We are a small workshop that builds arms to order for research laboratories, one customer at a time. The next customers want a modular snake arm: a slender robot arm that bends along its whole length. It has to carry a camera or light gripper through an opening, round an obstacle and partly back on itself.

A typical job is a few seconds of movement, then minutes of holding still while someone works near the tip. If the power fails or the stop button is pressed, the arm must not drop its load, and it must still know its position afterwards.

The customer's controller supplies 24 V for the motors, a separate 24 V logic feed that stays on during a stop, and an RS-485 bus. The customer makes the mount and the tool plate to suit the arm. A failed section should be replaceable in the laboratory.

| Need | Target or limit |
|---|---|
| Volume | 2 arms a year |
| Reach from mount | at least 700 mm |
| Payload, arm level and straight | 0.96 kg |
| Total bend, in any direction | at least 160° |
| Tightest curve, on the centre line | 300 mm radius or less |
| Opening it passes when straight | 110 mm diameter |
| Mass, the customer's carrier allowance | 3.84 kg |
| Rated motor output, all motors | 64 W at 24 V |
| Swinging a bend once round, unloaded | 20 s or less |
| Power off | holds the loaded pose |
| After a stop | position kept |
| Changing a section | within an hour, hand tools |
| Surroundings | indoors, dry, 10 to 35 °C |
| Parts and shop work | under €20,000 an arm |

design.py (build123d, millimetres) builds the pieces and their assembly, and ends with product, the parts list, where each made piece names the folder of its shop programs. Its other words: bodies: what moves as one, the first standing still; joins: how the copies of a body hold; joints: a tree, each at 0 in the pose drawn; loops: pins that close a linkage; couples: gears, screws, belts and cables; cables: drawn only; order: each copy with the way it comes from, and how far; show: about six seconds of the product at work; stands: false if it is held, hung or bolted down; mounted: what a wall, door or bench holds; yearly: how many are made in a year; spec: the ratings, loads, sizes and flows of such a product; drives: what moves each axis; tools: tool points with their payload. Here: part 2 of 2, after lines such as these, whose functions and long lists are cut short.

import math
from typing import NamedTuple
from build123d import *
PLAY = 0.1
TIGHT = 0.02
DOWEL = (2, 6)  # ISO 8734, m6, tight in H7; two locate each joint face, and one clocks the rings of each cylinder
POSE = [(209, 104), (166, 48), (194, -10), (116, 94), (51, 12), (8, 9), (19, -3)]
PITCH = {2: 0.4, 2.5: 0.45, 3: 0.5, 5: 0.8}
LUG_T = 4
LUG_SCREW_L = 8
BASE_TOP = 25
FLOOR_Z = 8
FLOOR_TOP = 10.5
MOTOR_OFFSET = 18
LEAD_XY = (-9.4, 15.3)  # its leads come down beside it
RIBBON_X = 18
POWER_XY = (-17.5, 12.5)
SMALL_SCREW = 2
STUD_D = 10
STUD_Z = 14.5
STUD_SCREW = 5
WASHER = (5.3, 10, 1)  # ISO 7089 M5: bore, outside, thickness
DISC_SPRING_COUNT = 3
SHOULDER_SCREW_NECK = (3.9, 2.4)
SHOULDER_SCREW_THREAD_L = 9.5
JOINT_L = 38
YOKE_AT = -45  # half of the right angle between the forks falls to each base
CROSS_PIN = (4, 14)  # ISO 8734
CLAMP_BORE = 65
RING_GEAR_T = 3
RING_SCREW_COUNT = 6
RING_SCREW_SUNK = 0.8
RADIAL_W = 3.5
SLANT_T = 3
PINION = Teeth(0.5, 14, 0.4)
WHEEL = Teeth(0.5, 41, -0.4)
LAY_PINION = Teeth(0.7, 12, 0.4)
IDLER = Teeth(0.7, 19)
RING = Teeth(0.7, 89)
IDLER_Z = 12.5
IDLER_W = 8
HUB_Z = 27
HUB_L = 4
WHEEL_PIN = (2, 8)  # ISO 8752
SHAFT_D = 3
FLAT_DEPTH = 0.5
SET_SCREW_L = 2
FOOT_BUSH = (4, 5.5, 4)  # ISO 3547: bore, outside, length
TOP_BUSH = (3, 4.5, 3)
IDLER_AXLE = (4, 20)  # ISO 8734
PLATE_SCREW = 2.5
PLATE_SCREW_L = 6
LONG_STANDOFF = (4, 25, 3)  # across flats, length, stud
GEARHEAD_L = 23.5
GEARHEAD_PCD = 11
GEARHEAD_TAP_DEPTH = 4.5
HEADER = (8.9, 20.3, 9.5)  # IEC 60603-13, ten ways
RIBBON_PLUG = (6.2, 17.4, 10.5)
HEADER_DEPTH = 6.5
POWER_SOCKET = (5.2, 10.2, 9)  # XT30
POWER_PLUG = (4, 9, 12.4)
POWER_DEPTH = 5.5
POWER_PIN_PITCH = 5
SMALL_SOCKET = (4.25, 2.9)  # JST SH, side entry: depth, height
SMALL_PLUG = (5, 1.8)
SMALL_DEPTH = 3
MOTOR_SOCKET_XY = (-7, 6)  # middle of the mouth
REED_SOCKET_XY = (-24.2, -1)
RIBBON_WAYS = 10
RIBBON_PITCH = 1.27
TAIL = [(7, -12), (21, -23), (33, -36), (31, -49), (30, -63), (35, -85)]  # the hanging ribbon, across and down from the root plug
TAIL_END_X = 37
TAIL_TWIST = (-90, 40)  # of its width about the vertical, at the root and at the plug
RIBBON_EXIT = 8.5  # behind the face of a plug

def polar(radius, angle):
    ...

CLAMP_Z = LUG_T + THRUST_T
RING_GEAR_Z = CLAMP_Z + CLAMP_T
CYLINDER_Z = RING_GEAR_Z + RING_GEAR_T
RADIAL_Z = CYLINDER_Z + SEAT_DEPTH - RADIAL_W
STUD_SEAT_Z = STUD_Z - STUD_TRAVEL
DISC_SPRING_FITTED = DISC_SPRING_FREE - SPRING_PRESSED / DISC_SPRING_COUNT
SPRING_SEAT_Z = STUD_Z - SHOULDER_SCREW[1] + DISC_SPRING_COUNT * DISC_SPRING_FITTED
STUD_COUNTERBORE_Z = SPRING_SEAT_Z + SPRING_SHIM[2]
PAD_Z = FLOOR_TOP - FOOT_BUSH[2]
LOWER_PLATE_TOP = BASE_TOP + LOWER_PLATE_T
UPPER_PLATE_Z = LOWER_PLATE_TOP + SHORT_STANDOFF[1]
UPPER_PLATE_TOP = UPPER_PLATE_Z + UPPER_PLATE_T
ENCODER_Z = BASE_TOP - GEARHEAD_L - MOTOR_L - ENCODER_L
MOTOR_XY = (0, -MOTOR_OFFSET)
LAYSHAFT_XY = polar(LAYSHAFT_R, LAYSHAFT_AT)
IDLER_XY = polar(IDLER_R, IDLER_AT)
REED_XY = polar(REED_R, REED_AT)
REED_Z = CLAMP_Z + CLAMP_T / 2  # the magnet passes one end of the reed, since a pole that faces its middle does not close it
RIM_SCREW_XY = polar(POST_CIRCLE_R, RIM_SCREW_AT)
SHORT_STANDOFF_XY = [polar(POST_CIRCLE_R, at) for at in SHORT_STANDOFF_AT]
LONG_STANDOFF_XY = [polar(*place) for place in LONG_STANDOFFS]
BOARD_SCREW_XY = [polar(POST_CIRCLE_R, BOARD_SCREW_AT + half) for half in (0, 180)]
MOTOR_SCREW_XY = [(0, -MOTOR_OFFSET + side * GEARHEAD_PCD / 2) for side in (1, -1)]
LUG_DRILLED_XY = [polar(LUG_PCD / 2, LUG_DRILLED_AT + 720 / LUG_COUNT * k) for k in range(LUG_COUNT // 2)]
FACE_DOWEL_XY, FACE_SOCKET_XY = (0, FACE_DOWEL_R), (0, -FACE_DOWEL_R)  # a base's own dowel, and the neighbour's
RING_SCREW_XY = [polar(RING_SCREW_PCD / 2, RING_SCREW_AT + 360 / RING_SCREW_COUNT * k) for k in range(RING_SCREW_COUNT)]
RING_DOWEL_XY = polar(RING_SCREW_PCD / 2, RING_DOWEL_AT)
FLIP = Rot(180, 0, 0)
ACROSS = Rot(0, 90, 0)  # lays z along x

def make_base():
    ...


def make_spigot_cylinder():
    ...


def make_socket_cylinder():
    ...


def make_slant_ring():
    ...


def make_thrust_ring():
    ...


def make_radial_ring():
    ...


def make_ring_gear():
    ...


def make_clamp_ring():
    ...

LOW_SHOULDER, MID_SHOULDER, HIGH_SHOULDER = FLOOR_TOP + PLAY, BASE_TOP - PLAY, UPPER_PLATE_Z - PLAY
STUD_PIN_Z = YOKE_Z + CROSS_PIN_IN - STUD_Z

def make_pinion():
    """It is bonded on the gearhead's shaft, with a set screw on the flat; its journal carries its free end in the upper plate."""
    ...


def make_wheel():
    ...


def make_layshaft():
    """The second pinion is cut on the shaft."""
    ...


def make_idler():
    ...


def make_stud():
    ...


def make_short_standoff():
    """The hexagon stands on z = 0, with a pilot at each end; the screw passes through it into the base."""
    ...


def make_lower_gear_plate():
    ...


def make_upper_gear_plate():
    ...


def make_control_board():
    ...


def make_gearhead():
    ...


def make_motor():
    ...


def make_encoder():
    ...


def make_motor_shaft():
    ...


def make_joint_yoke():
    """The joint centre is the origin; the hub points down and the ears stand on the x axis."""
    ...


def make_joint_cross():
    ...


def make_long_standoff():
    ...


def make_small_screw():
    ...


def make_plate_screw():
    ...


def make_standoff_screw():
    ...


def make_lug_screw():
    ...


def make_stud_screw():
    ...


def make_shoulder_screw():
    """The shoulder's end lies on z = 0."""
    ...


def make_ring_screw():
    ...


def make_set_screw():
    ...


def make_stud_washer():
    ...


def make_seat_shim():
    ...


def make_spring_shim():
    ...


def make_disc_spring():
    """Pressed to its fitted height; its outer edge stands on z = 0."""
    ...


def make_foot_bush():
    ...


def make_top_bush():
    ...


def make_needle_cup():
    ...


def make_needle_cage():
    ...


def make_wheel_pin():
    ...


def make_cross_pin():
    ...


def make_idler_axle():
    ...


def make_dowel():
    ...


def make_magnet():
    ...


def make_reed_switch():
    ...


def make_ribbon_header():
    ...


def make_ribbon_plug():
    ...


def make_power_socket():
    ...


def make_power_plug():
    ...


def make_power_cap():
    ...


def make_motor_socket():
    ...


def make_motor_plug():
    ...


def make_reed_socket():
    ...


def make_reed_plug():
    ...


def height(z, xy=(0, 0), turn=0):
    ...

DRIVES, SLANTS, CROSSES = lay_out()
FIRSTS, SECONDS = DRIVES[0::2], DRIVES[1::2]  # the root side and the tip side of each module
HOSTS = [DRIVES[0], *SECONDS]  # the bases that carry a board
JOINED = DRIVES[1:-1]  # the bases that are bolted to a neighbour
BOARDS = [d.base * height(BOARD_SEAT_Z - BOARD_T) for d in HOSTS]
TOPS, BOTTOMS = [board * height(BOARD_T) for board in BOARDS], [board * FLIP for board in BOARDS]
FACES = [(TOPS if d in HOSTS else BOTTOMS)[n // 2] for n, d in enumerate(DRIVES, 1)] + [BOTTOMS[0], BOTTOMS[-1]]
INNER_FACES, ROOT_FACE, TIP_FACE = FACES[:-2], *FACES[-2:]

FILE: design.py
# The disc springs lie turn about: the first with its rim on the shim pack, the last with its inner edge under the screw's head
DISC_SPRINGS_AT = [height(SPRING_SEAT_Z - (k + k % 2) * DISC_SPRING_FITTED) * Rot(0 if k % 2 else 180, 0, 0) for k in range(DISC_SPRING_COUNT)]
RIBBON_PLUG_AT = Pos(RIBBON_X, 0, HEADER[2] - HEADER_DEPTH)
POWER_PLUG_AT = Pos(*POWER_XY, POWER_SOCKET[2] - POWER_DEPTH)
OWN_SOCKET_AT = Pos(*MOTOR_SOCKET_XY)
VISITOR_SOCKET_AT = Pos(MOTOR_SOCKET_XY[0], -MOTOR_SOCKET_XY[1]) * Rot(0, 0, 180)
MOTOR_SOCKETS = [BOTTOMS[n // 2] * (OWN_SOCKET_AT if d in HOSTS else VISITOR_SOCKET_AT) for n, d in enumerate(DRIVES, 1)] + [face * VISITOR_SOCKET_AT for face in FACES[-2:]]
TAIL_START = ROOT_FACE * RIBBON_PLUG_AT * height(RIBBON_PLUG[2])
TAIL_END = Pos(TAIL_START.position.X + TAIL_END_X, TAIL_START.position.Y, RIBBON_PLUG[0]) * Rot(0, 0, TAIL_TWIST[1] - 90)
TAIL_PLUG = TAIL_END * Pos(-RIBBON_EXIT, 0, TIGHT - RIBBON_PLUG[0] / 2) * Rot(0, 90, 0)

if __name__ == "__main__":
    base, thrust_ring, stud = make_base(), make_thrust_ring(), make_stud()
    spigot_cylinder, socket_cylinder, slant_ring = make_spigot_cylinder(), make_socket_cylinder(), make_slant_ring()
    radial_ring, ring_gear, clamp_ring = make_radial_ring(), make_ring_gear(), make_clamp_ring()
    pinion, wheel, layshaft, idler = make_pinion(), make_wheel(), make_layshaft(), make_idler()
    foot_bush, top_bush, needle_cup, needle_cage = make_foot_bush(), make_top_bush(), make_needle_cup(), make_needle_cage()
    idler_axle, wheel_pin, dowel = make_idler_axle(), make_wheel_pin(), make_dowel()
    lower_plate, upper_plate, board = make_lower_gear_plate(), make_upper_gear_plate(), make_control_board()
    gearhead, motor, encoder, motor_shaft = make_gearhead(), make_motor(), make_encoder(), make_motor_shaft()
    yoke, cross, cross_pin = make_joint_yoke(), make_joint_cross(), make_cross_pin()
    short_standoff, long_standoff, magnet, reed = make_short_standoff(), make_long_standoff(), make_magnet(), make_reed_switch()
    small_screw, plate_screw, standoff_screw, lug_screw = make_small_screw(), make_plate_screw(), make_standoff_screw(), make_lug_screw()
    stud_screw, stud_washer, seat_shim = make_stud_screw(), make_stud_washer(), make_seat_shim()
    shoulder_screw, disc_spring, spring_shim = make_shoulder_screw(), make_disc_spring(), make_spring_shim()
    ring_screw, set_screw = make_ring_screw(), make_set_screw()
    ribbon_header, ribbon_plug = make_ribbon_header(), make_ribbon_plug()
    power_socket, power_plug, power_cap = make_power_socket(), make_power_plug(), make_power_cap()
    motor_socket, motor_plug, reed_socket, reed_plug = make_motor_socket(), make_motor_plug(), make_reed_socket(), make_reed_plug()
    assembly = Compound(children=[
        *[d.base * base for d in DRIVES],  # Base
        *[d.base * height(LUG_T) * thrust_ring for d in DRIVES],  # Thrust ring
        *[d.cylinder * height(CYLINDER_Z) * spigot_cylinder for d in FIRSTS],  # Spigot cylinder
        *[d.cylinder * height(CYLINDER_Z) * socket_cylinder for d in SECONDS],  # Socket cylinder
        *[slant * height(-SLANT_T / 2) * slant_ring for slant in SLANTS],  # Slant ring
        *[d.cylinder * height(RADIAL_Z) * radial_ring for d in DRIVES],  # Radial ring
        *[d.cylinder * height(RING_GEAR_Z) * ring_gear for d in DRIVES],  # Ring gear
        *[d.cylinder * height(CLAMP_Z) * clamp_ring for d in DRIVES],  # Clamp ring
        *[d.cylinder * height(CLAMP_Z + RING_SCREW_SUNK, xy) * FLIP * ring_screw for d in DRIVES for xy in RING_SCREW_XY],  # Ring screw
        *[d.cylinder * height(RING_GEAR_Z + (RING_GEAR_T - DOWEL[1]) / 2, RING_DOWEL_XY) * dowel for d in DRIVES],  # Ring dowel
        *[d.magnet * Pos(CLAMP_BORE / 2 + PLAY, 0) * ACROSS * magnet for d in DRIVES],  # Magnet
        *[d.yoke * yoke for d in DRIVES],  # Joint yoke
        *[place * cross for place in CROSSES],  # Joint cross
        *[d.base * height(STUD_Z) * stud for d in DRIVES],  # Stud
        *[d.base * Pos(0, CROSS_PIN[1] / 2, STUD_Z + STUD_PIN_Z) * Rot(90, 0, 0) * cross_pin for d in DRIVES],  # Cross pin
        *[d.base * height(STUD_SEAT_Z) * seat_shim for d in FIRSTS],  # Seat shim
        *[d.base * height(STUD_COUNTERBORE_Z) * FLIP * stud_washer for d in FIRSTS],  # Stud washer
        *[d.base * height(STUD_COUNTERBORE_Z - WASHER[2]) * FLIP * stud_screw for d in FIRSTS],  # Stud screw
        *[d.base * height(STUD_COUNTERBORE_Z) * FLIP * spring_shim for d in SECONDS],  # Spring shim
        *[d.base * place * disc_spring for d in SECONDS for place in DISC_SPRINGS_AT],  # Disc spring
        *[d.base * height(STUD_Z) * FLIP * shoulder_screw for d in SECONDS],  # Shoulder screw
        *[d.base * height(BASE_TOP, MOTOR_XY) * gearhead for d in DRIVES],  # Gearhead
        *[d.base * height(BASE_TOP - GEARHEAD_L, MOTOR_XY) * motor for d in DRIVES],  # Motor
        *[d.base * height(ENCODER_Z, MOTOR_XY) * encoder for d in DRIVES],  # Encoder
        *[d.motor * height(BASE_TOP) * motor_shaft for d in DRIVES],  # Motor shaft
        *[d.motor * height(HUB_Z) * pinion for d in DRIVES],  # Pinion
        *[d.motor * Pos(SHAFT_D / 2 - FLAT_DEPTH + SET_SCREW_L, 0, HUB_Z + HUB_L / 2) * ACROSS * set_screw for d in DRIVES],  # Set screw
        *[d.layshaft * height(PAD_Z) * layshaft for d in DRIVES],  # Layshaft
        *[d.layshaft * height(HUB_Z) * wheel for d in DRIVES],  # Wheel
        *[d.layshaft * Pos(-WHEEL_PIN[1] / 2, 0, HUB_Z + HUB_L / 2) * ACROSS * wheel_pin for d in DRIVES],  # Wheel pin
        *[d.base * height(PAD_Z, LAYSHAFT_XY) * foot_bush for d in DRIVES],  # Foot bush
        *[d.base * height(UPPER_PLATE_Z, xy) * top_bush for d in DRIVES for xy in (LAYSHAFT_XY, MOTOR_XY)],  # Top bush
        *[d.base * height(FLOOR_Z, IDLER_XY) * idler_axle for d in DRIVES],  # Idler axle
        *[d.idler * height(LOW_SHOULDER) * idler for d in DRIVES],  # Idler
        *[d.idler * height(IDLER_Z + IDLER_W / 2) * needle_cup for d in DRIVES],  # Needle cup
        *[d.idler * height(IDLER_Z + IDLER_W / 2) * needle_cage for d in DRIVES],  # Needle cage
        *[d.base * height(BASE_TOP) * lower_plate for d in DRIVES],  # Lower gear plate
        *[d.base * height(UPPER_PLATE_Z) * upper_plate for d in DRIVES],  # Upper gear plate
        *[d.base * height(LOWER_PLATE_TOP, RIM_SCREW_XY) * small_screw for d in DRIVES],  # Lower plate screw
        *[d.base * height(LOWER_PLATE_TOP, xy) * small_screw for d in DRIVES for xy in MOTOR_SCREW_XY],  # Motor screw
        *[d.base * height(LOWER_PLATE_TOP, xy) * short_standoff for d in DRIVES for xy in SHORT_STANDOFF_XY],  # Short standoff
        *[d.base * height(FLOOR_TOP, xy) * long_standoff for d in DRIVES for xy in LONG_STANDOFF_XY],  # Long standoff
        *[d.base * height(UPPER_PLATE_TOP, xy) * standoff_screw for d in DRIVES for xy in SHORT_STANDOFF_XY],  # Standoff screw
        *[d.base * height(UPPER_PLATE_TOP, xy) * plate_screw for d in DRIVES for xy in LONG_STANDOFF_XY],  # Upper plate screw
        *[d.base * height(REED_Z, REED_XY) * reed for d in DRIVES],  # Reed switch
        *[d.base * height(-DOWEL[1] / 2, FACE_DOWEL_XY) * dowel for d in JOINED],  # Face dowel
        *[d.base * height(LUG_T, xy) * lug_screw for d in JOINED for xy in LUG_DRILLED_XY],  # Lug screw
        *[place * board for place in BOARDS],  # Control board
        *[place * Pos(*xy) * FLIP * small_screw for place in BOARDS for xy in BOARD_SCREW_XY],  # Board screw
        *[face * Pos(RIBBON_X, 0) * ribbon_header for face in FACES],  # Ribbon header
        *[place * ribbon_plug for place in (*[face * RIBBON_PLUG_AT for face in (*INNER_FACES, ROOT_FACE)], TAIL_PLUG)],  # Ribbon plug
        *[face * Pos(*POWER_XY) * power_socket for face in FACES],  # Power socket
        *[face * POWER_PLUG_AT * power_plug for face in INNER_FACES],  # Power plug
        TIP_FACE * POWER_PLUG_AT * power_cap,  # Power cap-1
        *[place * motor_socket for place in MOTOR_SOCKETS],  # Motor socket
        *[place * motor_plug for place in MOTOR_SOCKETS[:-2]],  # Motor plug
        *[face * Pos(*REED_SOCKET_XY) * reed_socket for face in FACES],  # Reed socket
        *[face * Pos(*REED_SOCKET_XY) * reed_plug for face in INNER_FACES],  # Reed plug
    ])


def point(place, *xyz):
    return list((place * Pos(*xyz)).position)


def way(place, *xyz):
    return list((place * Pos(*xyz)).position - place.position)


def copy(name, number):
    return [f"{name}-{number}"]


def copies(name, number, each):
    """The copies that belong to one drive, module or board, where each has so many."""
    return [f"{name}-{each * (number - 1) + k}" for k in range(1, each + 1)]


def numbered(number, *names):
    return [f"{name}-{number}" for name in names]


def link(number):
    """The body that carries the base of that drive: two bases bolted back to back are one link."""
    return f"link {number // 2}" if number > 1 else "root"


def made(folder, material, finish, **more):
    return {"folder": folder, "material": material, "finish": finish, **more}


def bought(name, material, finish, grams, **more):
    return {"bought": name, "material": material, "finish": finish, "grams": grams, **more}


def thread(male, size, start, end):
    return {"male": male, "d": size, "pitch": PITCH[size], "from": start, "to": end}


def hardened_pin(sizes, grams):
    return bought("hardened dowel pin {} m6 x {}, steel, ISO 8734".format(*sizes), "bearing steel 100Cr6", "steel", grams)


def wrapped_bush(sizes, grams):
    return bought("wrapped composite bush {} x {} x {}".format(*sizes), "mild steel strip with sintered bronze and PTFE lining", "tin-plated steel", grams)


ALLOY, STEEL, GEAR_STEEL = "aluminium 7075-T6", "alloy steel 42CrMo4", "case-hardening steel 16MnCr5"
GEARMOTOR = "planetary gear motor 17 mm, 24 V 4 W, steel gears 128:1, 86 rpm, 0.4 N m, 0.65 peak, 0.1 N m or more to drive back, encoder 128 counts"
UNIVERSAL_JOINT = "universal joint 15 x 38, hardened steel, bore 10, cross-drilled hubs, 25 N m static, 50 N m breaking"
HK0408 = "drawn cup needle bearing HK0408, 4 x 8 x 8"
PIECES = {
    "Base": made("base", ALLOY, "aluminium"),
    "Spigot cylinder": made("spigot_cylinder", ALLOY, "aluminium"),
    "Socket cylinder": made("socket_cylinder", ALLOY, "aluminium"),
    "Clamp ring": made("clamp_ring", ALLOY, "aluminium"),
    "Ring gear": made("ring_gear", ALLOY, "grey anodised aluminium"),
    "Thrust ring": made("thrust_ring", "PTFE", "white plastic"),
    "Radial ring": made("radial_ring", "PTFE", "white plastic"),
    "Slant ring": made("slant_ring", "PTFE", "white plastic"),
    "Stud": made("stud", STEEL, "steel"),
    "Pinion": made("pinion", GEAR_STEEL, "steel"),
    "Wheel": made("wheel", GEAR_STEEL, "steel"),
    "Idler": made("idler", GEAR_STEEL, "steel"),
    "Layshaft": made("layshaft", GEAR_STEEL, "steel"),
    "Lower gear plate": made("lower_gear_plate", ALLOY, "aluminium"),
    "Upper gear plate": made("upper_gear_plate", ALLOY, "aluminium"),
    "Short standoff": made("short_standoff", ALLOY, "aluminium"),
    "Control board": made("control_board", "FR4", "green plastic"),
    "Gearhead": bought(GEARMOTOR, "steel", "blackened steel", 22, threads=[thread(False, SMALL_SCREW, [0, y, 0], [0, y, -GEARHEAD_TAP_DEPTH]) for y in (GEARHEAD_PCD / 2, -GEARHEAD_PCD / 2)]),
    "Motor": bought(GEARMOTOR, "steel", "steel", 25),
    "Encoder": bought(GEARMOTOR, "plastic", "black plastic", 2),
    "Motor shaft": bought(GEARMOTOR, "steel", "steel", 1),
    "Joint yoke": bought(UNIVERSAL_JOINT, "hardened alloy steel", "steel", 12.6),
    "Joint cross": bought(UNIVERSAL_JOINT, "hardened alloy steel", "steel", 5.2),
    "Needle cup": bought(HK0408, "case-hardened sheet steel", "steel", 0.88),
    "Needle cage": bought(HK0408, "bearing steel 100Cr6 needles in a steel cage", "steel", 0.72),
    "Foot bush": wrapped_bush(FOOT_BUSH, 0.34),
    "Top bush": wrapped_bush(TOP_BUSH, 0.2),
    "Idler axle": hardened_pin(IDLER_AXLE, 1.96),
    "Cross pin": hardened_pin(CROSS_PIN, 1.37),
    "Ring dowel": hardened_pin(DOWEL, 0.15),
    "Face dowel": hardened_pin(DOWEL, 0.15),
    "Wheel pin": bought("slotted spring pin ISO 8752 2 x 8, heavy duty, 2.82 kN", "spring steel", "blackened steel", 0.12),
    "Stud screw": {"bought": "ISO4762 M5x10 with medium thread lock", "finish": "blackened steel"},
    "Stud washer": {"bought": "ISO7089 M5"},
    "Seat shim": bought("shim ring 5 x 10 x 0.5, steel, DIN 988", "steel", "steel", 0.22),
    "Spring shim": bought("pack of shim rings 10 x 16 x 0.5, steel, DIN 988, chosen at assembly from 0.1 to 1.2", "steel", "steel", 0.48),
    "Disc spring": bought("disc spring DIN 2093 A, 16 x 8.2 x 0.9, 1010 N", "spring steel 51CrV4", "blackened steel", 1.05),
    "Shoulder screw": bought("shoulder screw 6 x 6, M5, 12.9", "alloy steel 12.9", "blackened steel", 5.2,
                             threads=[thread(True, STUD_SCREW, [0, 0, -SHOULDER_SCREW_NECK[1]], [0, 0, -SHOULDER_SCREW_THREAD_L])]),
    "Ring screw": {"bought": "ISO10642 M2x10"},
    "Set screw": {"bought": "ISO4026 M2x2"},
    "Lower plate screw": {"bought": "ISO7045 M2x5"},
    "Motor screw": {"bought": "ISO7045 M2x5"},
    "Upper plate screw": {"bought": "ISO7045 M2.5x6"},
    "Standoff screw": {"bought": "ISO7045 M2.5x20"},
    "Board screw": {"bought": "ISO7045 M2x5", "finish": "brass"},
    "Lug screw": {"bought": "ISO7380 M3x8", "finish": "stainless steel"},
    "Long standoff": bought("male-female hexagon standoff M2.5 x {1} + {2}, {0} across flats, aluminium".format(*LONG_STANDOFF), "aluminium", "aluminium", 0.9, threads=[
        thread(True, PLATE_SCREW, [0, 0, 0], [0, 0, -LONG_STANDOFF[2]]), thread(False, PLATE_SCREW, [0, 0, LONG_STANDOFF[1]], [0, 0, LONG_STANDOFF[1] - PLATE_SCREW_L])]),
    "Magnet": {"bought": "MAGNET 2.5x5", "finish": "blackened steel"},
    "Reed switch": bought("reed sensor 2.7 x 10, both leads at one end, normally open, 10 to 15 AT, 0.25 A", "plastic", "black plastic", 0.15),
    "Ribbon header": bought("shrouded header 2 x 5, 2.54 mm, surface mount", "PBT", "light grey plastic", 1.3),
    "Ribbon plug": bought("IDC ribbon plug 2 x 5, 2.54 mm, keyed", "PBT", "light grey plastic", 1.2),
    "Power socket": bought("XT30 dc power inlet socket, 24 V 15 A", "PA6", "white plastic", 0.7),
    "Power plug": bought("XT30 cable connector, 15 A", "PA6", "white plastic", 0.9),
    "Power cap": bought("XT30 blanking cap", "PA6", "white plastic", 0.3),
    "Motor socket": bought("JST SH board connector, 8 ways, 1 A", "PA6", "white plastic", 0.15),
    "Motor plug": bought("JST SH cable connector, 8 ways, 1 A", "PA6", "white plastic", 0.1),
    "Reed socket": bought("JST SH board connector, 2 ways, 1 A", "PA6", "white plastic", 0.06),
    "Reed plug": bought("JST SH cable connector, 2 ways, 1 A", "PA6", "white plastic", 0.03),
}

VOLTS, MOTOR_AMPS = 24, 0.38  # the current limit, at which the gearhead gives its peak
# Drives: 0.4 N m rated and 0.65 peak at the gearhead, 86 rpm, through three spur meshes of 85% in all.
# Lifting the level, loaded arm takes 3.6 N m at a root cylinder, and the PTFE rings 3 to 6 more: at most a few seconds' work above rated, under the peak.
SPUR_RATIO = WHEEL.count / PINION.count * RING.count / LAY_PINION.count
RATED, PEAK, SPEED = round(0.4 * 0.85 * SPUR_RATIO, 1), round(0.65 * 0.85 * SPUR_RATIO, 1), round(86 * 6 / SPUR_RATIO)
LAST = len(DRIVES)
SOCKETS = ("Ribbon header", "Power socket", "Motor socket", "Reed socket")
GEARMOTOR_CASE = ("Gearhead", "Motor", "Encoder")
bodies = {link(n): [] for n in range(1, LAST + 1)}
joints, loops, couples, drives, joins, cables = [], [], [], [], [], []


def hinge(name, on, moves, place, axis=(0, 0, 1), **more):
    joints.append({"name": name, "type": "hinge", "on": on, "moves": moves, "at": point(place, 0, 0, 0), "axis": way(place, *axis), **more})


def board_of(n):
    return f"Control board-{n // 2 + 1}"


def cylinder_of(n):
    return f"{'Spigot' if n % 2 else 'Socket'} cylinder-{(n + 1) // 2}"


def spring_stack(m):
    return [f"Spring shim-{m}", *copies("Disc spring", m, DISC_SPRING_COUNT), f"Shoulder screw-{m}"]

for n, d in enumerate(DRIVES, 1):
    m = (n + 1) // 2
    bodies[link(n)] += numbered(
        n, "Base", "Thrust ring", "Joint yoke", "Stud", "Cross pin", *GEARMOTOR_CASE, "Lower gear plate", "Upper gear plate", "Lower plate screw", "Foot bush", "Idler axle",
        "Reed switch", *SOCKETS, "Ribbon plug", "Power plug", "Motor plug", "Reed plug")
    for name in ("Motor screw", "Short standoff", "Long standoff", "Standoff screw", "Upper plate screw", "Top bush"):
        bodies[link(n)] += copies(name, n, 2)
    bodies[link(n)] += numbered(m, "Seat shim", "Stud washer", "Stud screw") if d in FIRSTS else spring_stack(m)
    if d in JOINED:
        bodies[link(n)] += [f"Face dowel-{n - 1}", *copies("Lug screw", n - 1, 3)]
        joins.append([f"Face dowel-{n - 1}", f"Base-{n}", "press"])
    if d in HOSTS:
        bodies[link(n)] += [board_of(n), *copies("Board screw", n // 2 + 1, 2)]
    bodies[f"cylinder {n}"] = [cylinder_of(n), *numbered(n, "Radial ring", "Ring gear", "Clamp ring", "Ring dowel", "Magnet"), *copies("Ring screw", n, RING_SCREW_COUNT)]
    bodies[f"idler {n}"] = numbered(n, "Idler", "Needle cup", "Needle cage")
    bodies[f"layshaft {n}"] = numbered(n, "Layshaft", "Wheel", "Wheel pin")
    bodies[f"motor {n}"] = numbered(n, "Motor shaft", "Pinion", "Set screw")
    if d in SECONDS:
        bodies[f"cross {m}"] = copy("Joint cross", m)
        bodies[f"cylinder {n - 1}"] += copy("Slant ring", m)
        hinge(f"pitch {m}", link(n - 1), f"cross {m}", CROSSES[m - 1], (1, 0, 0))
        hinge(f"yaw {m}", f"cross {m}", link(n), CROSSES[m - 1], (0, 1, 0))
        loops.append({"between": [f"cylinder {n - 1}", f"cylinder {n}"], "at": point(SLANTS[m - 1], 0, 0, JOINT_L / 2), "axis": way(SLANTS[m - 1], 0, 0, 1)})
        joins.append([f"Slant ring-{m}", cylinder_of(n - 1), "press"])
    hinge(f"axis {n}", link(n), f"cylinder {n}", d.base * height(RADIAL_Z + RADIAL_W / 2))
    hinge(f"idler {n}", link(n), f"idler {n}", d.idler * height(IDLER_Z + IDLER_W / 2))
    hinge(f"layshaft {n}", link(n), f"layshaft {n}", d.layshaft * height(FLOOR_TOP))
    hinge(f"motor {n}", link(n), f"motor {n}", d.motor * height(BASE_TOP))
    couples += [
        {"follows": f"idler {n}", "drive": f"axis {n}", "ratio": RING.count / IDLER.count, "between": numbered(n, "Idler", "Ring gear")},
        {"follows": f"layshaft {n}", "drive": f"idler {n}", "ratio": -IDLER.count / LAY_PINION.count, "between": numbered(n, "Layshaft", "Idler")},
        {"follows": f"motor {n}", "drive": f"layshaft {n}", "ratio": -WHEEL.count / PINION.count, "between": numbered(n, "Pinion", "Wheel")}]
    drives.append({"joint": f"axis {n}", "by": numbered(n, "Gearhead", "Motor shaft"), "rated": RATED, "peak": PEAK, "speed": SPEED, "brake": False})
    joins.append([f"Radial ring-{n}", cylinder_of(n), "press"])
    joins += [[*numbered(n, *pair), "glue"] for pair in (("Magnet", "Clamp ring"), ("Reed switch", "Base"), ("Pinion", "Motor shaft"))]
    joins += [[*numbered(n, *pair), "press"] for pair in (
        ("Cross pin", "Stud"), ("Wheel pin", "Layshaft"), ("Ring dowel", "Ring gear"), ("Foot bush", "Base"), ("Idler axle", "Base"), ("Needle cup", "Idler"))]
    joins += [[name, f"Upper gear plate-{n}", "press"] for name in copies("Top bush", n, 2)]
    joins += [[f"{socket}-{n}", board_of(n), "solder"] for socket in SOCKETS]
    joins += [[f"{socket.split()[0]} plug-{n}", f"{socket}-{n}", "press"] for socket in SOCKETS]
for outer, n in ((LAST + 1, 1), (LAST + 2, LAST)):
    bodies[link(n)] += numbered(outer, *SOCKETS)
    joins += [[f"{socket}-{outer}", board_of(n), "solder"] for socket in SOCKETS]
ROOT_PLUG, LOOSE_PLUG, TIP_CAP = f"Ribbon plug-{LAST + 1}", f"Ribbon plug-{LAST + 2}", "Power cap-1"
bodies["root"] += [ROOT_PLUG, LOOSE_PLUG]
bodies[link(LAST)].append(TIP_CAP)
joins += [[ROOT_PLUG, f"Ribbon header-{LAST + 1}", "press"], [TIP_CAP, f"Power socket-{LAST + 2}", "press"]]


def put(names, place, direction, travel):
    return {"put": names, "from": way(place, *direction), "travel": travel}


def group(name, *steps):
    return {"group": name, "steps": list(steps)}


OUT, BACK, SIDE = (0, 0, 1), (0, 0, -1), (1, 0, 0)
HELD_OFF = 45  # a board or module stands so far off, clear of the motors, while it is plugged in


def base_steps(n, d):
    """A base with its gear train, motor, home switch and thrust ring."""
    return [
        {"put": copy("Base", n)},
        *[put(copy("Face dowel", n - 1), d.base, BACK, 6)] * (d in JOINED),
        put(numbered(n, "Foot bush", "Idler axle", "Reed switch"), d.base, OUT, 20),
        put(copy("Layshaft", n), d.base, OUT, 22),
        group(f"idler {n}", {"put": copy("Idler", n)}, put(numbered(n, "Needle cup", "Needle cage"), d.base, OUT, 14)),
        put([f"@idler {n}"], d.base, OUT, 30),
        put(copy("Lower gear plate", n), d.base, OUT, 16),
        put(copies("Short standoff", n, 2), d.base, OUT, 18),
        put(copy("Lower plate screw", n), d.base, OUT, 20),
        put(numbered(n, *GEARMOTOR_CASE, "Motor shaft"), d.base, BACK, 40),
        put(copies("Motor screw", n, 2), d.base, OUT, 20),
        put(copy("Wheel", n), d.base, OUT, 15),
        put(copy("Wheel pin", n), d.layshaft, SIDE, 12),
        put(copy("Pinion", n), d.base, OUT, 15),
        put(copy("Set screw", n), d.motor, SIDE, 4),
        put(copies("Long standoff", n, 2), d.base, OUT, 33),
        group(f"upper plate {n}", {"put": copy("Upper gear plate", n)}, put(copies("Top bush", n, 2), d.base, OUT, 4)),
        put([f"@upper plate {n}"], d.base, OUT, 6),
        put(copies("Standoff screw", n, 2) + copies("Upper plate screw", n, 2), d.base, OUT, 22),
        put(copy("Thrust ring", n), d.base, OUT, 42)]


def cylinder_steps(n, d):
    return [
        {"put": [cylinder_of(n)]},
        put(copy("Radial ring", n), d.base, BACK, 10),
        group(f"ring gear {n}", {"put": copy("Ring gear", n)}, put(copy("Ring dowel", n), d.base, BACK, 6)),
        put([f"@ring gear {n}"], d.base, BACK, 7),
        group(f"clamp ring {n}", {"put": copy("Clamp ring", n)}, put(copy("Magnet", n), d.magnet, SIDE, 8)),
        put([f"@clamp ring {n}"], d.base, BACK, 4),
        put(copies("Ring screw", n, RING_SCREW_COUNT), d.base, BACK, 12)]


def board_steps(n, d):
    """The board on the base of drive n, with the plugs of its inner face fitted first and those of its outer face after."""
    other = LAST + 1 if n == 1 else LAST + 2 if n == LAST else n + 1
    outer = d.base * FLIP
    steps = [
        group(f"board {n}", {"put": [board_of(n)]},
              put(numbered(n, "Ribbon header", "Power socket", "Reed socket"), d.base, OUT, 6),
              put([*numbered(other, *SOCKETS), f"Motor socket-{n}"], outer, OUT, 6),
              put(numbered(n, "Ribbon plug", "Power plug"), d.base, OUT, 10),
              put(copy("Reed plug", n), d.base, (0, 1, 0), 4),
              put(copy("Motor plug", n), outer, (0, 1, 0), 4)),
        put([f"@board {n}"], d.base, BACK, HELD_OFF),
        put(copies("Board screw", n // 2 + 1, 2), d.base, BACK, 8)]
    if other <= LAST:
        steps += [put(numbered(other, "Ribbon plug", "Power plug"), outer, OUT, 10), put(copy("Reed plug", other), outer, (0, 1, 0), 4), put(copy("Motor plug", other), outer, (0, -1, 0), 4)]
    return steps


def module_steps(m):
    a, b = 2 * m - 1, 2 * m
    first, second = DRIVES[a - 1], DRIVES[b - 1]
    return [
        *base_steps(a, first),
        put(copy("Seat shim", m), first.base, OUT, 28),
        group(f"backbone {m}", {"put": [f"Joint yoke-{a}", f"Joint cross-{m}", f"Joint yoke-{b}"]},
              put(copy("Stud", a), first.base, BACK, 12), put(copy("Cross pin", a), first.base, (0, 1, 0), 16),
              put(copy("Stud", b), second.base, BACK, 12), put(copy("Cross pin", b), second.base, (0, 1, 0), 16)),
        put([f"@backbone {m}"], first.base, OUT, 30),
        put(copy("Stud washer", m), first.base, BACK, 50), put(copy("Stud screw", m), first.base, BACK, 60),
        group(f"cylinder {a}", *cylinder_steps(a, first), put(copy("Slant ring", m), SLANTS[m - 1], OUT, 5)),
        put([f"@cylinder {a}"], first.base, OUT, 80),
        group(f"cylinder {b}", *cylinder_steps(b, second)),
        put([f"@cylinder {b}"], SLANTS[m - 1], OUT, 50),
        group(f"base {b}", *base_steps(b, second)),
        put([f"@base {b}"], second.base, BACK, 45),
        *[put([name], second.base, BACK, 60) for name in spring_stack(m)],
        *board_steps(b, second)]


# Every screw is tightened home, with medium thread lock; teeth, needles and disc springs are greased.
# A length of M5 rod in the second stud holds it upright and leads the second base down on it; the shoulder screw then takes the rod's place.
# The shim pack under the disc springs is right when that screw, tried dry, comes home two thirds of a turn after the module's end play is gone.
order = [*module_steps(1), *board_steps(1, DRIVES[0]), put([ROOT_PLUG], DRIVES[0].base, BACK, 10)]
for m in range(2, len(POSE) + 1):
    order += [group(f"module {m}", *module_steps(m)), put([f"@module {m}"], DRIVES[2 * m - 2].base, OUT, 70)]
    for n in (2 * m - 2, 2 * m - 1):
        place = DRIVES[n - 1].base
        order += [{"put": [name], "path": [way(place, 0, 0, LUG_SCREW_L + 2), way(place, *xy, 0)]} for name, xy in zip(copies("Lug screw", n - 1, 3), LUG_DRILLED_XY)]
order += [put([TIP_CAP], TIP_FACE, OUT, 10), {"put": [LOOSE_PLUG], "from": [0, -1, 0], "travel": 20}]


def via(n, xyz, direction, place=None):
    """A point on a cable's way in the link of drive n, measured from its base unless another place is given."""
    place = DRIVES[n - 1].base if place is None else place
    return [link(n), point(place, *xyz), way(place, *direction)]


def loom(diameter, finish, m, plug, rising, falling, waist=()):
    """A lead through a module, from the plug in one base, past the universal joint, to the plug in the other. Both runs are given from their own base outward."""
    a, b = 2 * m - 1, 2 * m
    up = [via(a, plug, OUT, FACES[a - 1]), *[via(a, *step) for step in rising]]
    middle = [[f"cross {m}", point(CROSSES[m - 1] * Rot(0, 0, -YOKE_AT), *xyz), way(CROSSES[m - 1] * Rot(0, 0, -YOKE_AT), *direction)] for xyz, direction in waist]
    down = [*[via(b, xyz, -Vector(direction)) for xyz, direction in falling[::-1]], via(b, plug, BACK, FACES[b - 1])]
    cables.append({"d": diameter, "finish": finish, "through": up + middle + down})


# Electrics
# 24 V for the motors, 5.3 A with every one at its limit: from the outside controller's 8 A fuse and latching stop button, which cuts this rail and the enable line,
#   to the root's XT30 socket, then board to board on red and black thin-walled 14 AWG leads.
# 24 V for the logic, 0.4 A: from the controller's 1 A fuse, ahead of the stop button, on two ways of the ribbon, so that no position is lost in a stop.
# 5 V, 0.2 A: a step-down converter on each board, fed from either rail, for its two encoders. 3.3 V, 0.1 A: a regulator after it, for controller, line receiver and transceiver.
#   Behind the rails' diodes, 500 microfarads on each board, charged through 100 ohms, feed the converter for 0.1 s after both rails fail; the controller saves its counts in FRAM.
# Each motor (24 V, limited to 0.38 A): a DRV8871 bridge on its board, 3.6 A peak, through a 2 A relay that shorts the motor when it drops;
#   its encoder: two channels of the line receiver; both on its eight-way lead.
# Each reed switch: a pulled-up input of its board's controller, on a two-way lead.
# RS-485 and the enable line, which holds the relays in: the ten-way ribbon, whose ways read alike from both edges, from the controller to the root and on from board to board.
#   On each board an SM712 TVS array at the headers clamps both bus lines to ground
POWER_LEAD_D, MOTOR_LEAD_D, REED_LEAD_D, RIBBON_T = 2.6, 1.2, 0.8, 1
RIBBON_TOP = HEADER[2] - HEADER_DEPTH + RIBBON_PLUG[2]
POWER_TOP = POWER_SOCKET[2] - POWER_DEPTH + POWER_PLUG[2]
SMALL_PLUG_BACK = (0, SMALL_PLUG[0] - SMALL_DEPTH, SMALL_SOCKET[1] / 2)
# Folds and loops give every lead more slack than a board or module is held off
INWARD, OUTWARD = (-1, 0, 0), (1, 0, 0)
RIBBON_FOLD = [((23, 0, 18.4), OUTWARD), ((26.6, 0, 22), OUT), ((23, 0, 25.6), INWARD), ((14.2, 0, 25.6), INWARD), ((10.6, 0, 29.2), OUT),
               ((14.2, 0, 32.8), OUTWARD), ((23, 0, 32.8), OUTWARD), ((26.6, 0, 36.4), OUT), ((23, 0, 40), INWARD), ((RIBBON_X, 0, 44), OUT)]
POWER_LOOPS = (
    ("red plastic", -1, [((-15.5, 14, 28), (0.3, 0.7, 1)), ((1, 27.5, 36.5), (1, 0, 0.15)), ((10, 18.5, 39.5), (0, -1, 0.2)), ((1, 9.8, 41.5), (-1, 0, 0.1))],
     [((-16, 0, 0), (-0.4, -1, 1.2))], [((-17.5, 10, 34), (0.1, 0, 1))]),
    ("black plastic", 1, [((-17, 18.5, 30), (0.2, 0.5, 1)), ((1, 27.5, 41), (1, 0, 0.2)), ((10, 18.5, 43.5), (0, -1, 0.1)), ((1, 9.8, 45.5), (-1, 0, 0.2))],
     [((-11, 0, 0), (-0.1, -1, 0.4))], [((-17.5, 15, 34), (0.1, 0, 1))]))
COIL_XY, COIL_R = (-16, -2), 5.5
REED_COIL = [((COIL_XY[0] + x, COIL_XY[1] + y, 6.6 - 0.3 * k), (-y, x, -0.2)) for k in range(8) for x, y in [polar(COIL_R, 180 + 90 * k)]]
for m in range(1, len(POSE) + 1):
    loom(RIBBON_T, "grey plastic", m, (RIBBON_X, 0, RIBBON_TOP), RIBBON_FOLD, RIBBON_FOLD)
    for finish, side, rising, waist, falling in POWER_LOOPS:
        loom(POWER_LEAD_D, finish, m, (POWER_XY[0], POWER_XY[1] + side * POWER_PIN_PITCH / 2, POWER_TOP), rising, falling, waist)
for n, d in enumerate(DRIVES, 1):
    # The motor's lead leaves the encoder's end face and goes through the board ahead of the motor; it then lies back along the can to the board's outer face.
    # A visiting motor's lead comes back through the lobe of its hole
    x, y = LEAD_XY[0], -LEAD_XY[1]
    start = [via(n, (x / 4, (y - 3 * MOTOR_OFFSET) / 4, ENCODER_Z), BACK), via(n, (x, y, ENCODER_Z), OUT)]
    start.insert(1, via(n, (5 * x / 8, (5 * y - 3 * MOTOR_OFFSET) / 8, ENCODER_Z - 3.7), (x, y + MOTOR_OFFSET, 0)))
    bend = [via(n, (x, y, -8), OUT)] if d in HOSTS else [via(n, (x, y - 0.5, -2.1), OUT), via(n, (x + 1.4, y + 3.4, 2), (0.35, 1, 0))]
    cables.append({"d": MOTOR_LEAD_D, "finish": "grey plastic", "through": [*start, *bend, via(n, SMALL_PLUG_BACK, (0, -1, 0), MOTOR_SOCKETS[n - 1])]})
    cables.append({"d": REED_LEAD_D, "finish": "white plastic", "through": [
        via(n, (*REED_XY, REED_Z), BACK), via(n, (*REED_XY, FLOOR_Z + 1.5), BACK), via(n, (REED_XY[0] + 1, REED_XY[1] - 2.6, 6.7), (0.4, -1, 0)), *[via(n, *step) for step in REED_COIL], via(n, (-21, 4.4, 3), (-1, 0, -0.2)),
        via(n, SMALL_PLUG_BACK, (0, -1, 0), FACES[n - 1] * Pos(*REED_SOCKET_XY))]})
for strand in range(RIBBON_WAYS):
    across = (strand - (RIBBON_WAYS - 1) / 2) * RIBBON_PITCH
    x0, y0, z0 = TAIL_START.position
    spine = [(x0, z0), *[(x0 + x, z0 + z) for x, z in TAIL], (TAIL_END.position.X, TAIL_END.position.Z)]
    through = [["root", point(TAIL_START, 0, -across, 0), way(TAIL_START, *OUT)]]
    for k, (before, (x, z), after) in enumerate(zip(spine, spine[1:], spine[2:]), 1):
        dx, dy = polar(across, TAIL_TWIST[0] + (TAIL_TWIST[1] - TAIL_TWIST[0]) * k / (len(TAIL) + 1))
        through.append(["root", [x + dx, y0 + dy, z], list(Vector(after[0] - before[0], 0, after[1] - before[1]).normalized())])
    through.append(["root", point(TAIL_END, 0, across, 0), [0, 0, -1]])
    cables.append({"d": RIBBON_PITCH, "finish": "red plastic" if strand == RIBBON_WAYS - 1 else "light grey plastic", "through": through})


def bent(tall_side, spread, seconds):
    """Every module bent alike: the tall sides of its cylinders stand spread degrees apart about one direction. A spread of 180 is straight, 0 the full tilt."""
    move = {}
    for m, (first, slant) in enumerate(POSE, 1):
        side = 1 if slant >= 0 else -1
        swing = (180 - first - slant / 2) % 360 - 180 + tall_side
        opening = (side * spread - slant) / 2
        move.update({f"axis {2 * m - 1}": swing - opening, f"axis {2 * m}": -swing - opening})
    return {"move": move, "seconds": seconds}


show = [bent(0, 180, 1.5), bent(0, 0, 1.5), bent(0, 120, 1), bent(360, 120, 3),
        {"move": {f"axis {n}": 360 if n % 2 else -360 for n in range(1, LAST + 1)}, "seconds": 1.5}]

PULL, TWIST = 640, 14  # on the backbone at the root, in N and N m: the loaded arm held level, and curled sideways
product = {
    "name": "Modular snake arm",
    "yearly": 2,
    "pieces": PIECES,
    "bodies": bodies,
    "joins": joins,
    "joints": joints,
    "loops": loops,
    "couples": couples,
    "drives": drives,
    "tools": [{"on": f"Base-{LAST}", "at": point(DRIVES[-1].base, 0, 0, 0), "payload_kg": 0.96}],
    "cables": cables,
    "order": order,
    "show": show,
    "stands": False,
    "mounted": ["Base-1"],  # by its six lugs
    "spec": {"grams": 3840, "volts": VOLTS, "watts": 56,  # the fourteen motors' rated output
             "loads": [{"on": "Stud-1", "newtons": PULL, "way": way(DRIVES[0].base, *OUT), "at": point(DRIVES[0].base, 0, 0, STUD_Z + STUD_PIN_Z)},
                       {"on": "Cross pin-1", "newtons": 1000 * TWIST / STUD_D, "way": way(DRIVES[0].base, *SIDE), "at": point(DRIVES[0].base, 0, -STUD_D / 2 - 1, STUD_Z + STUD_PIN_Z)},
                       {"joint": "axis 1", "newton_metres": PEAK}]},
}
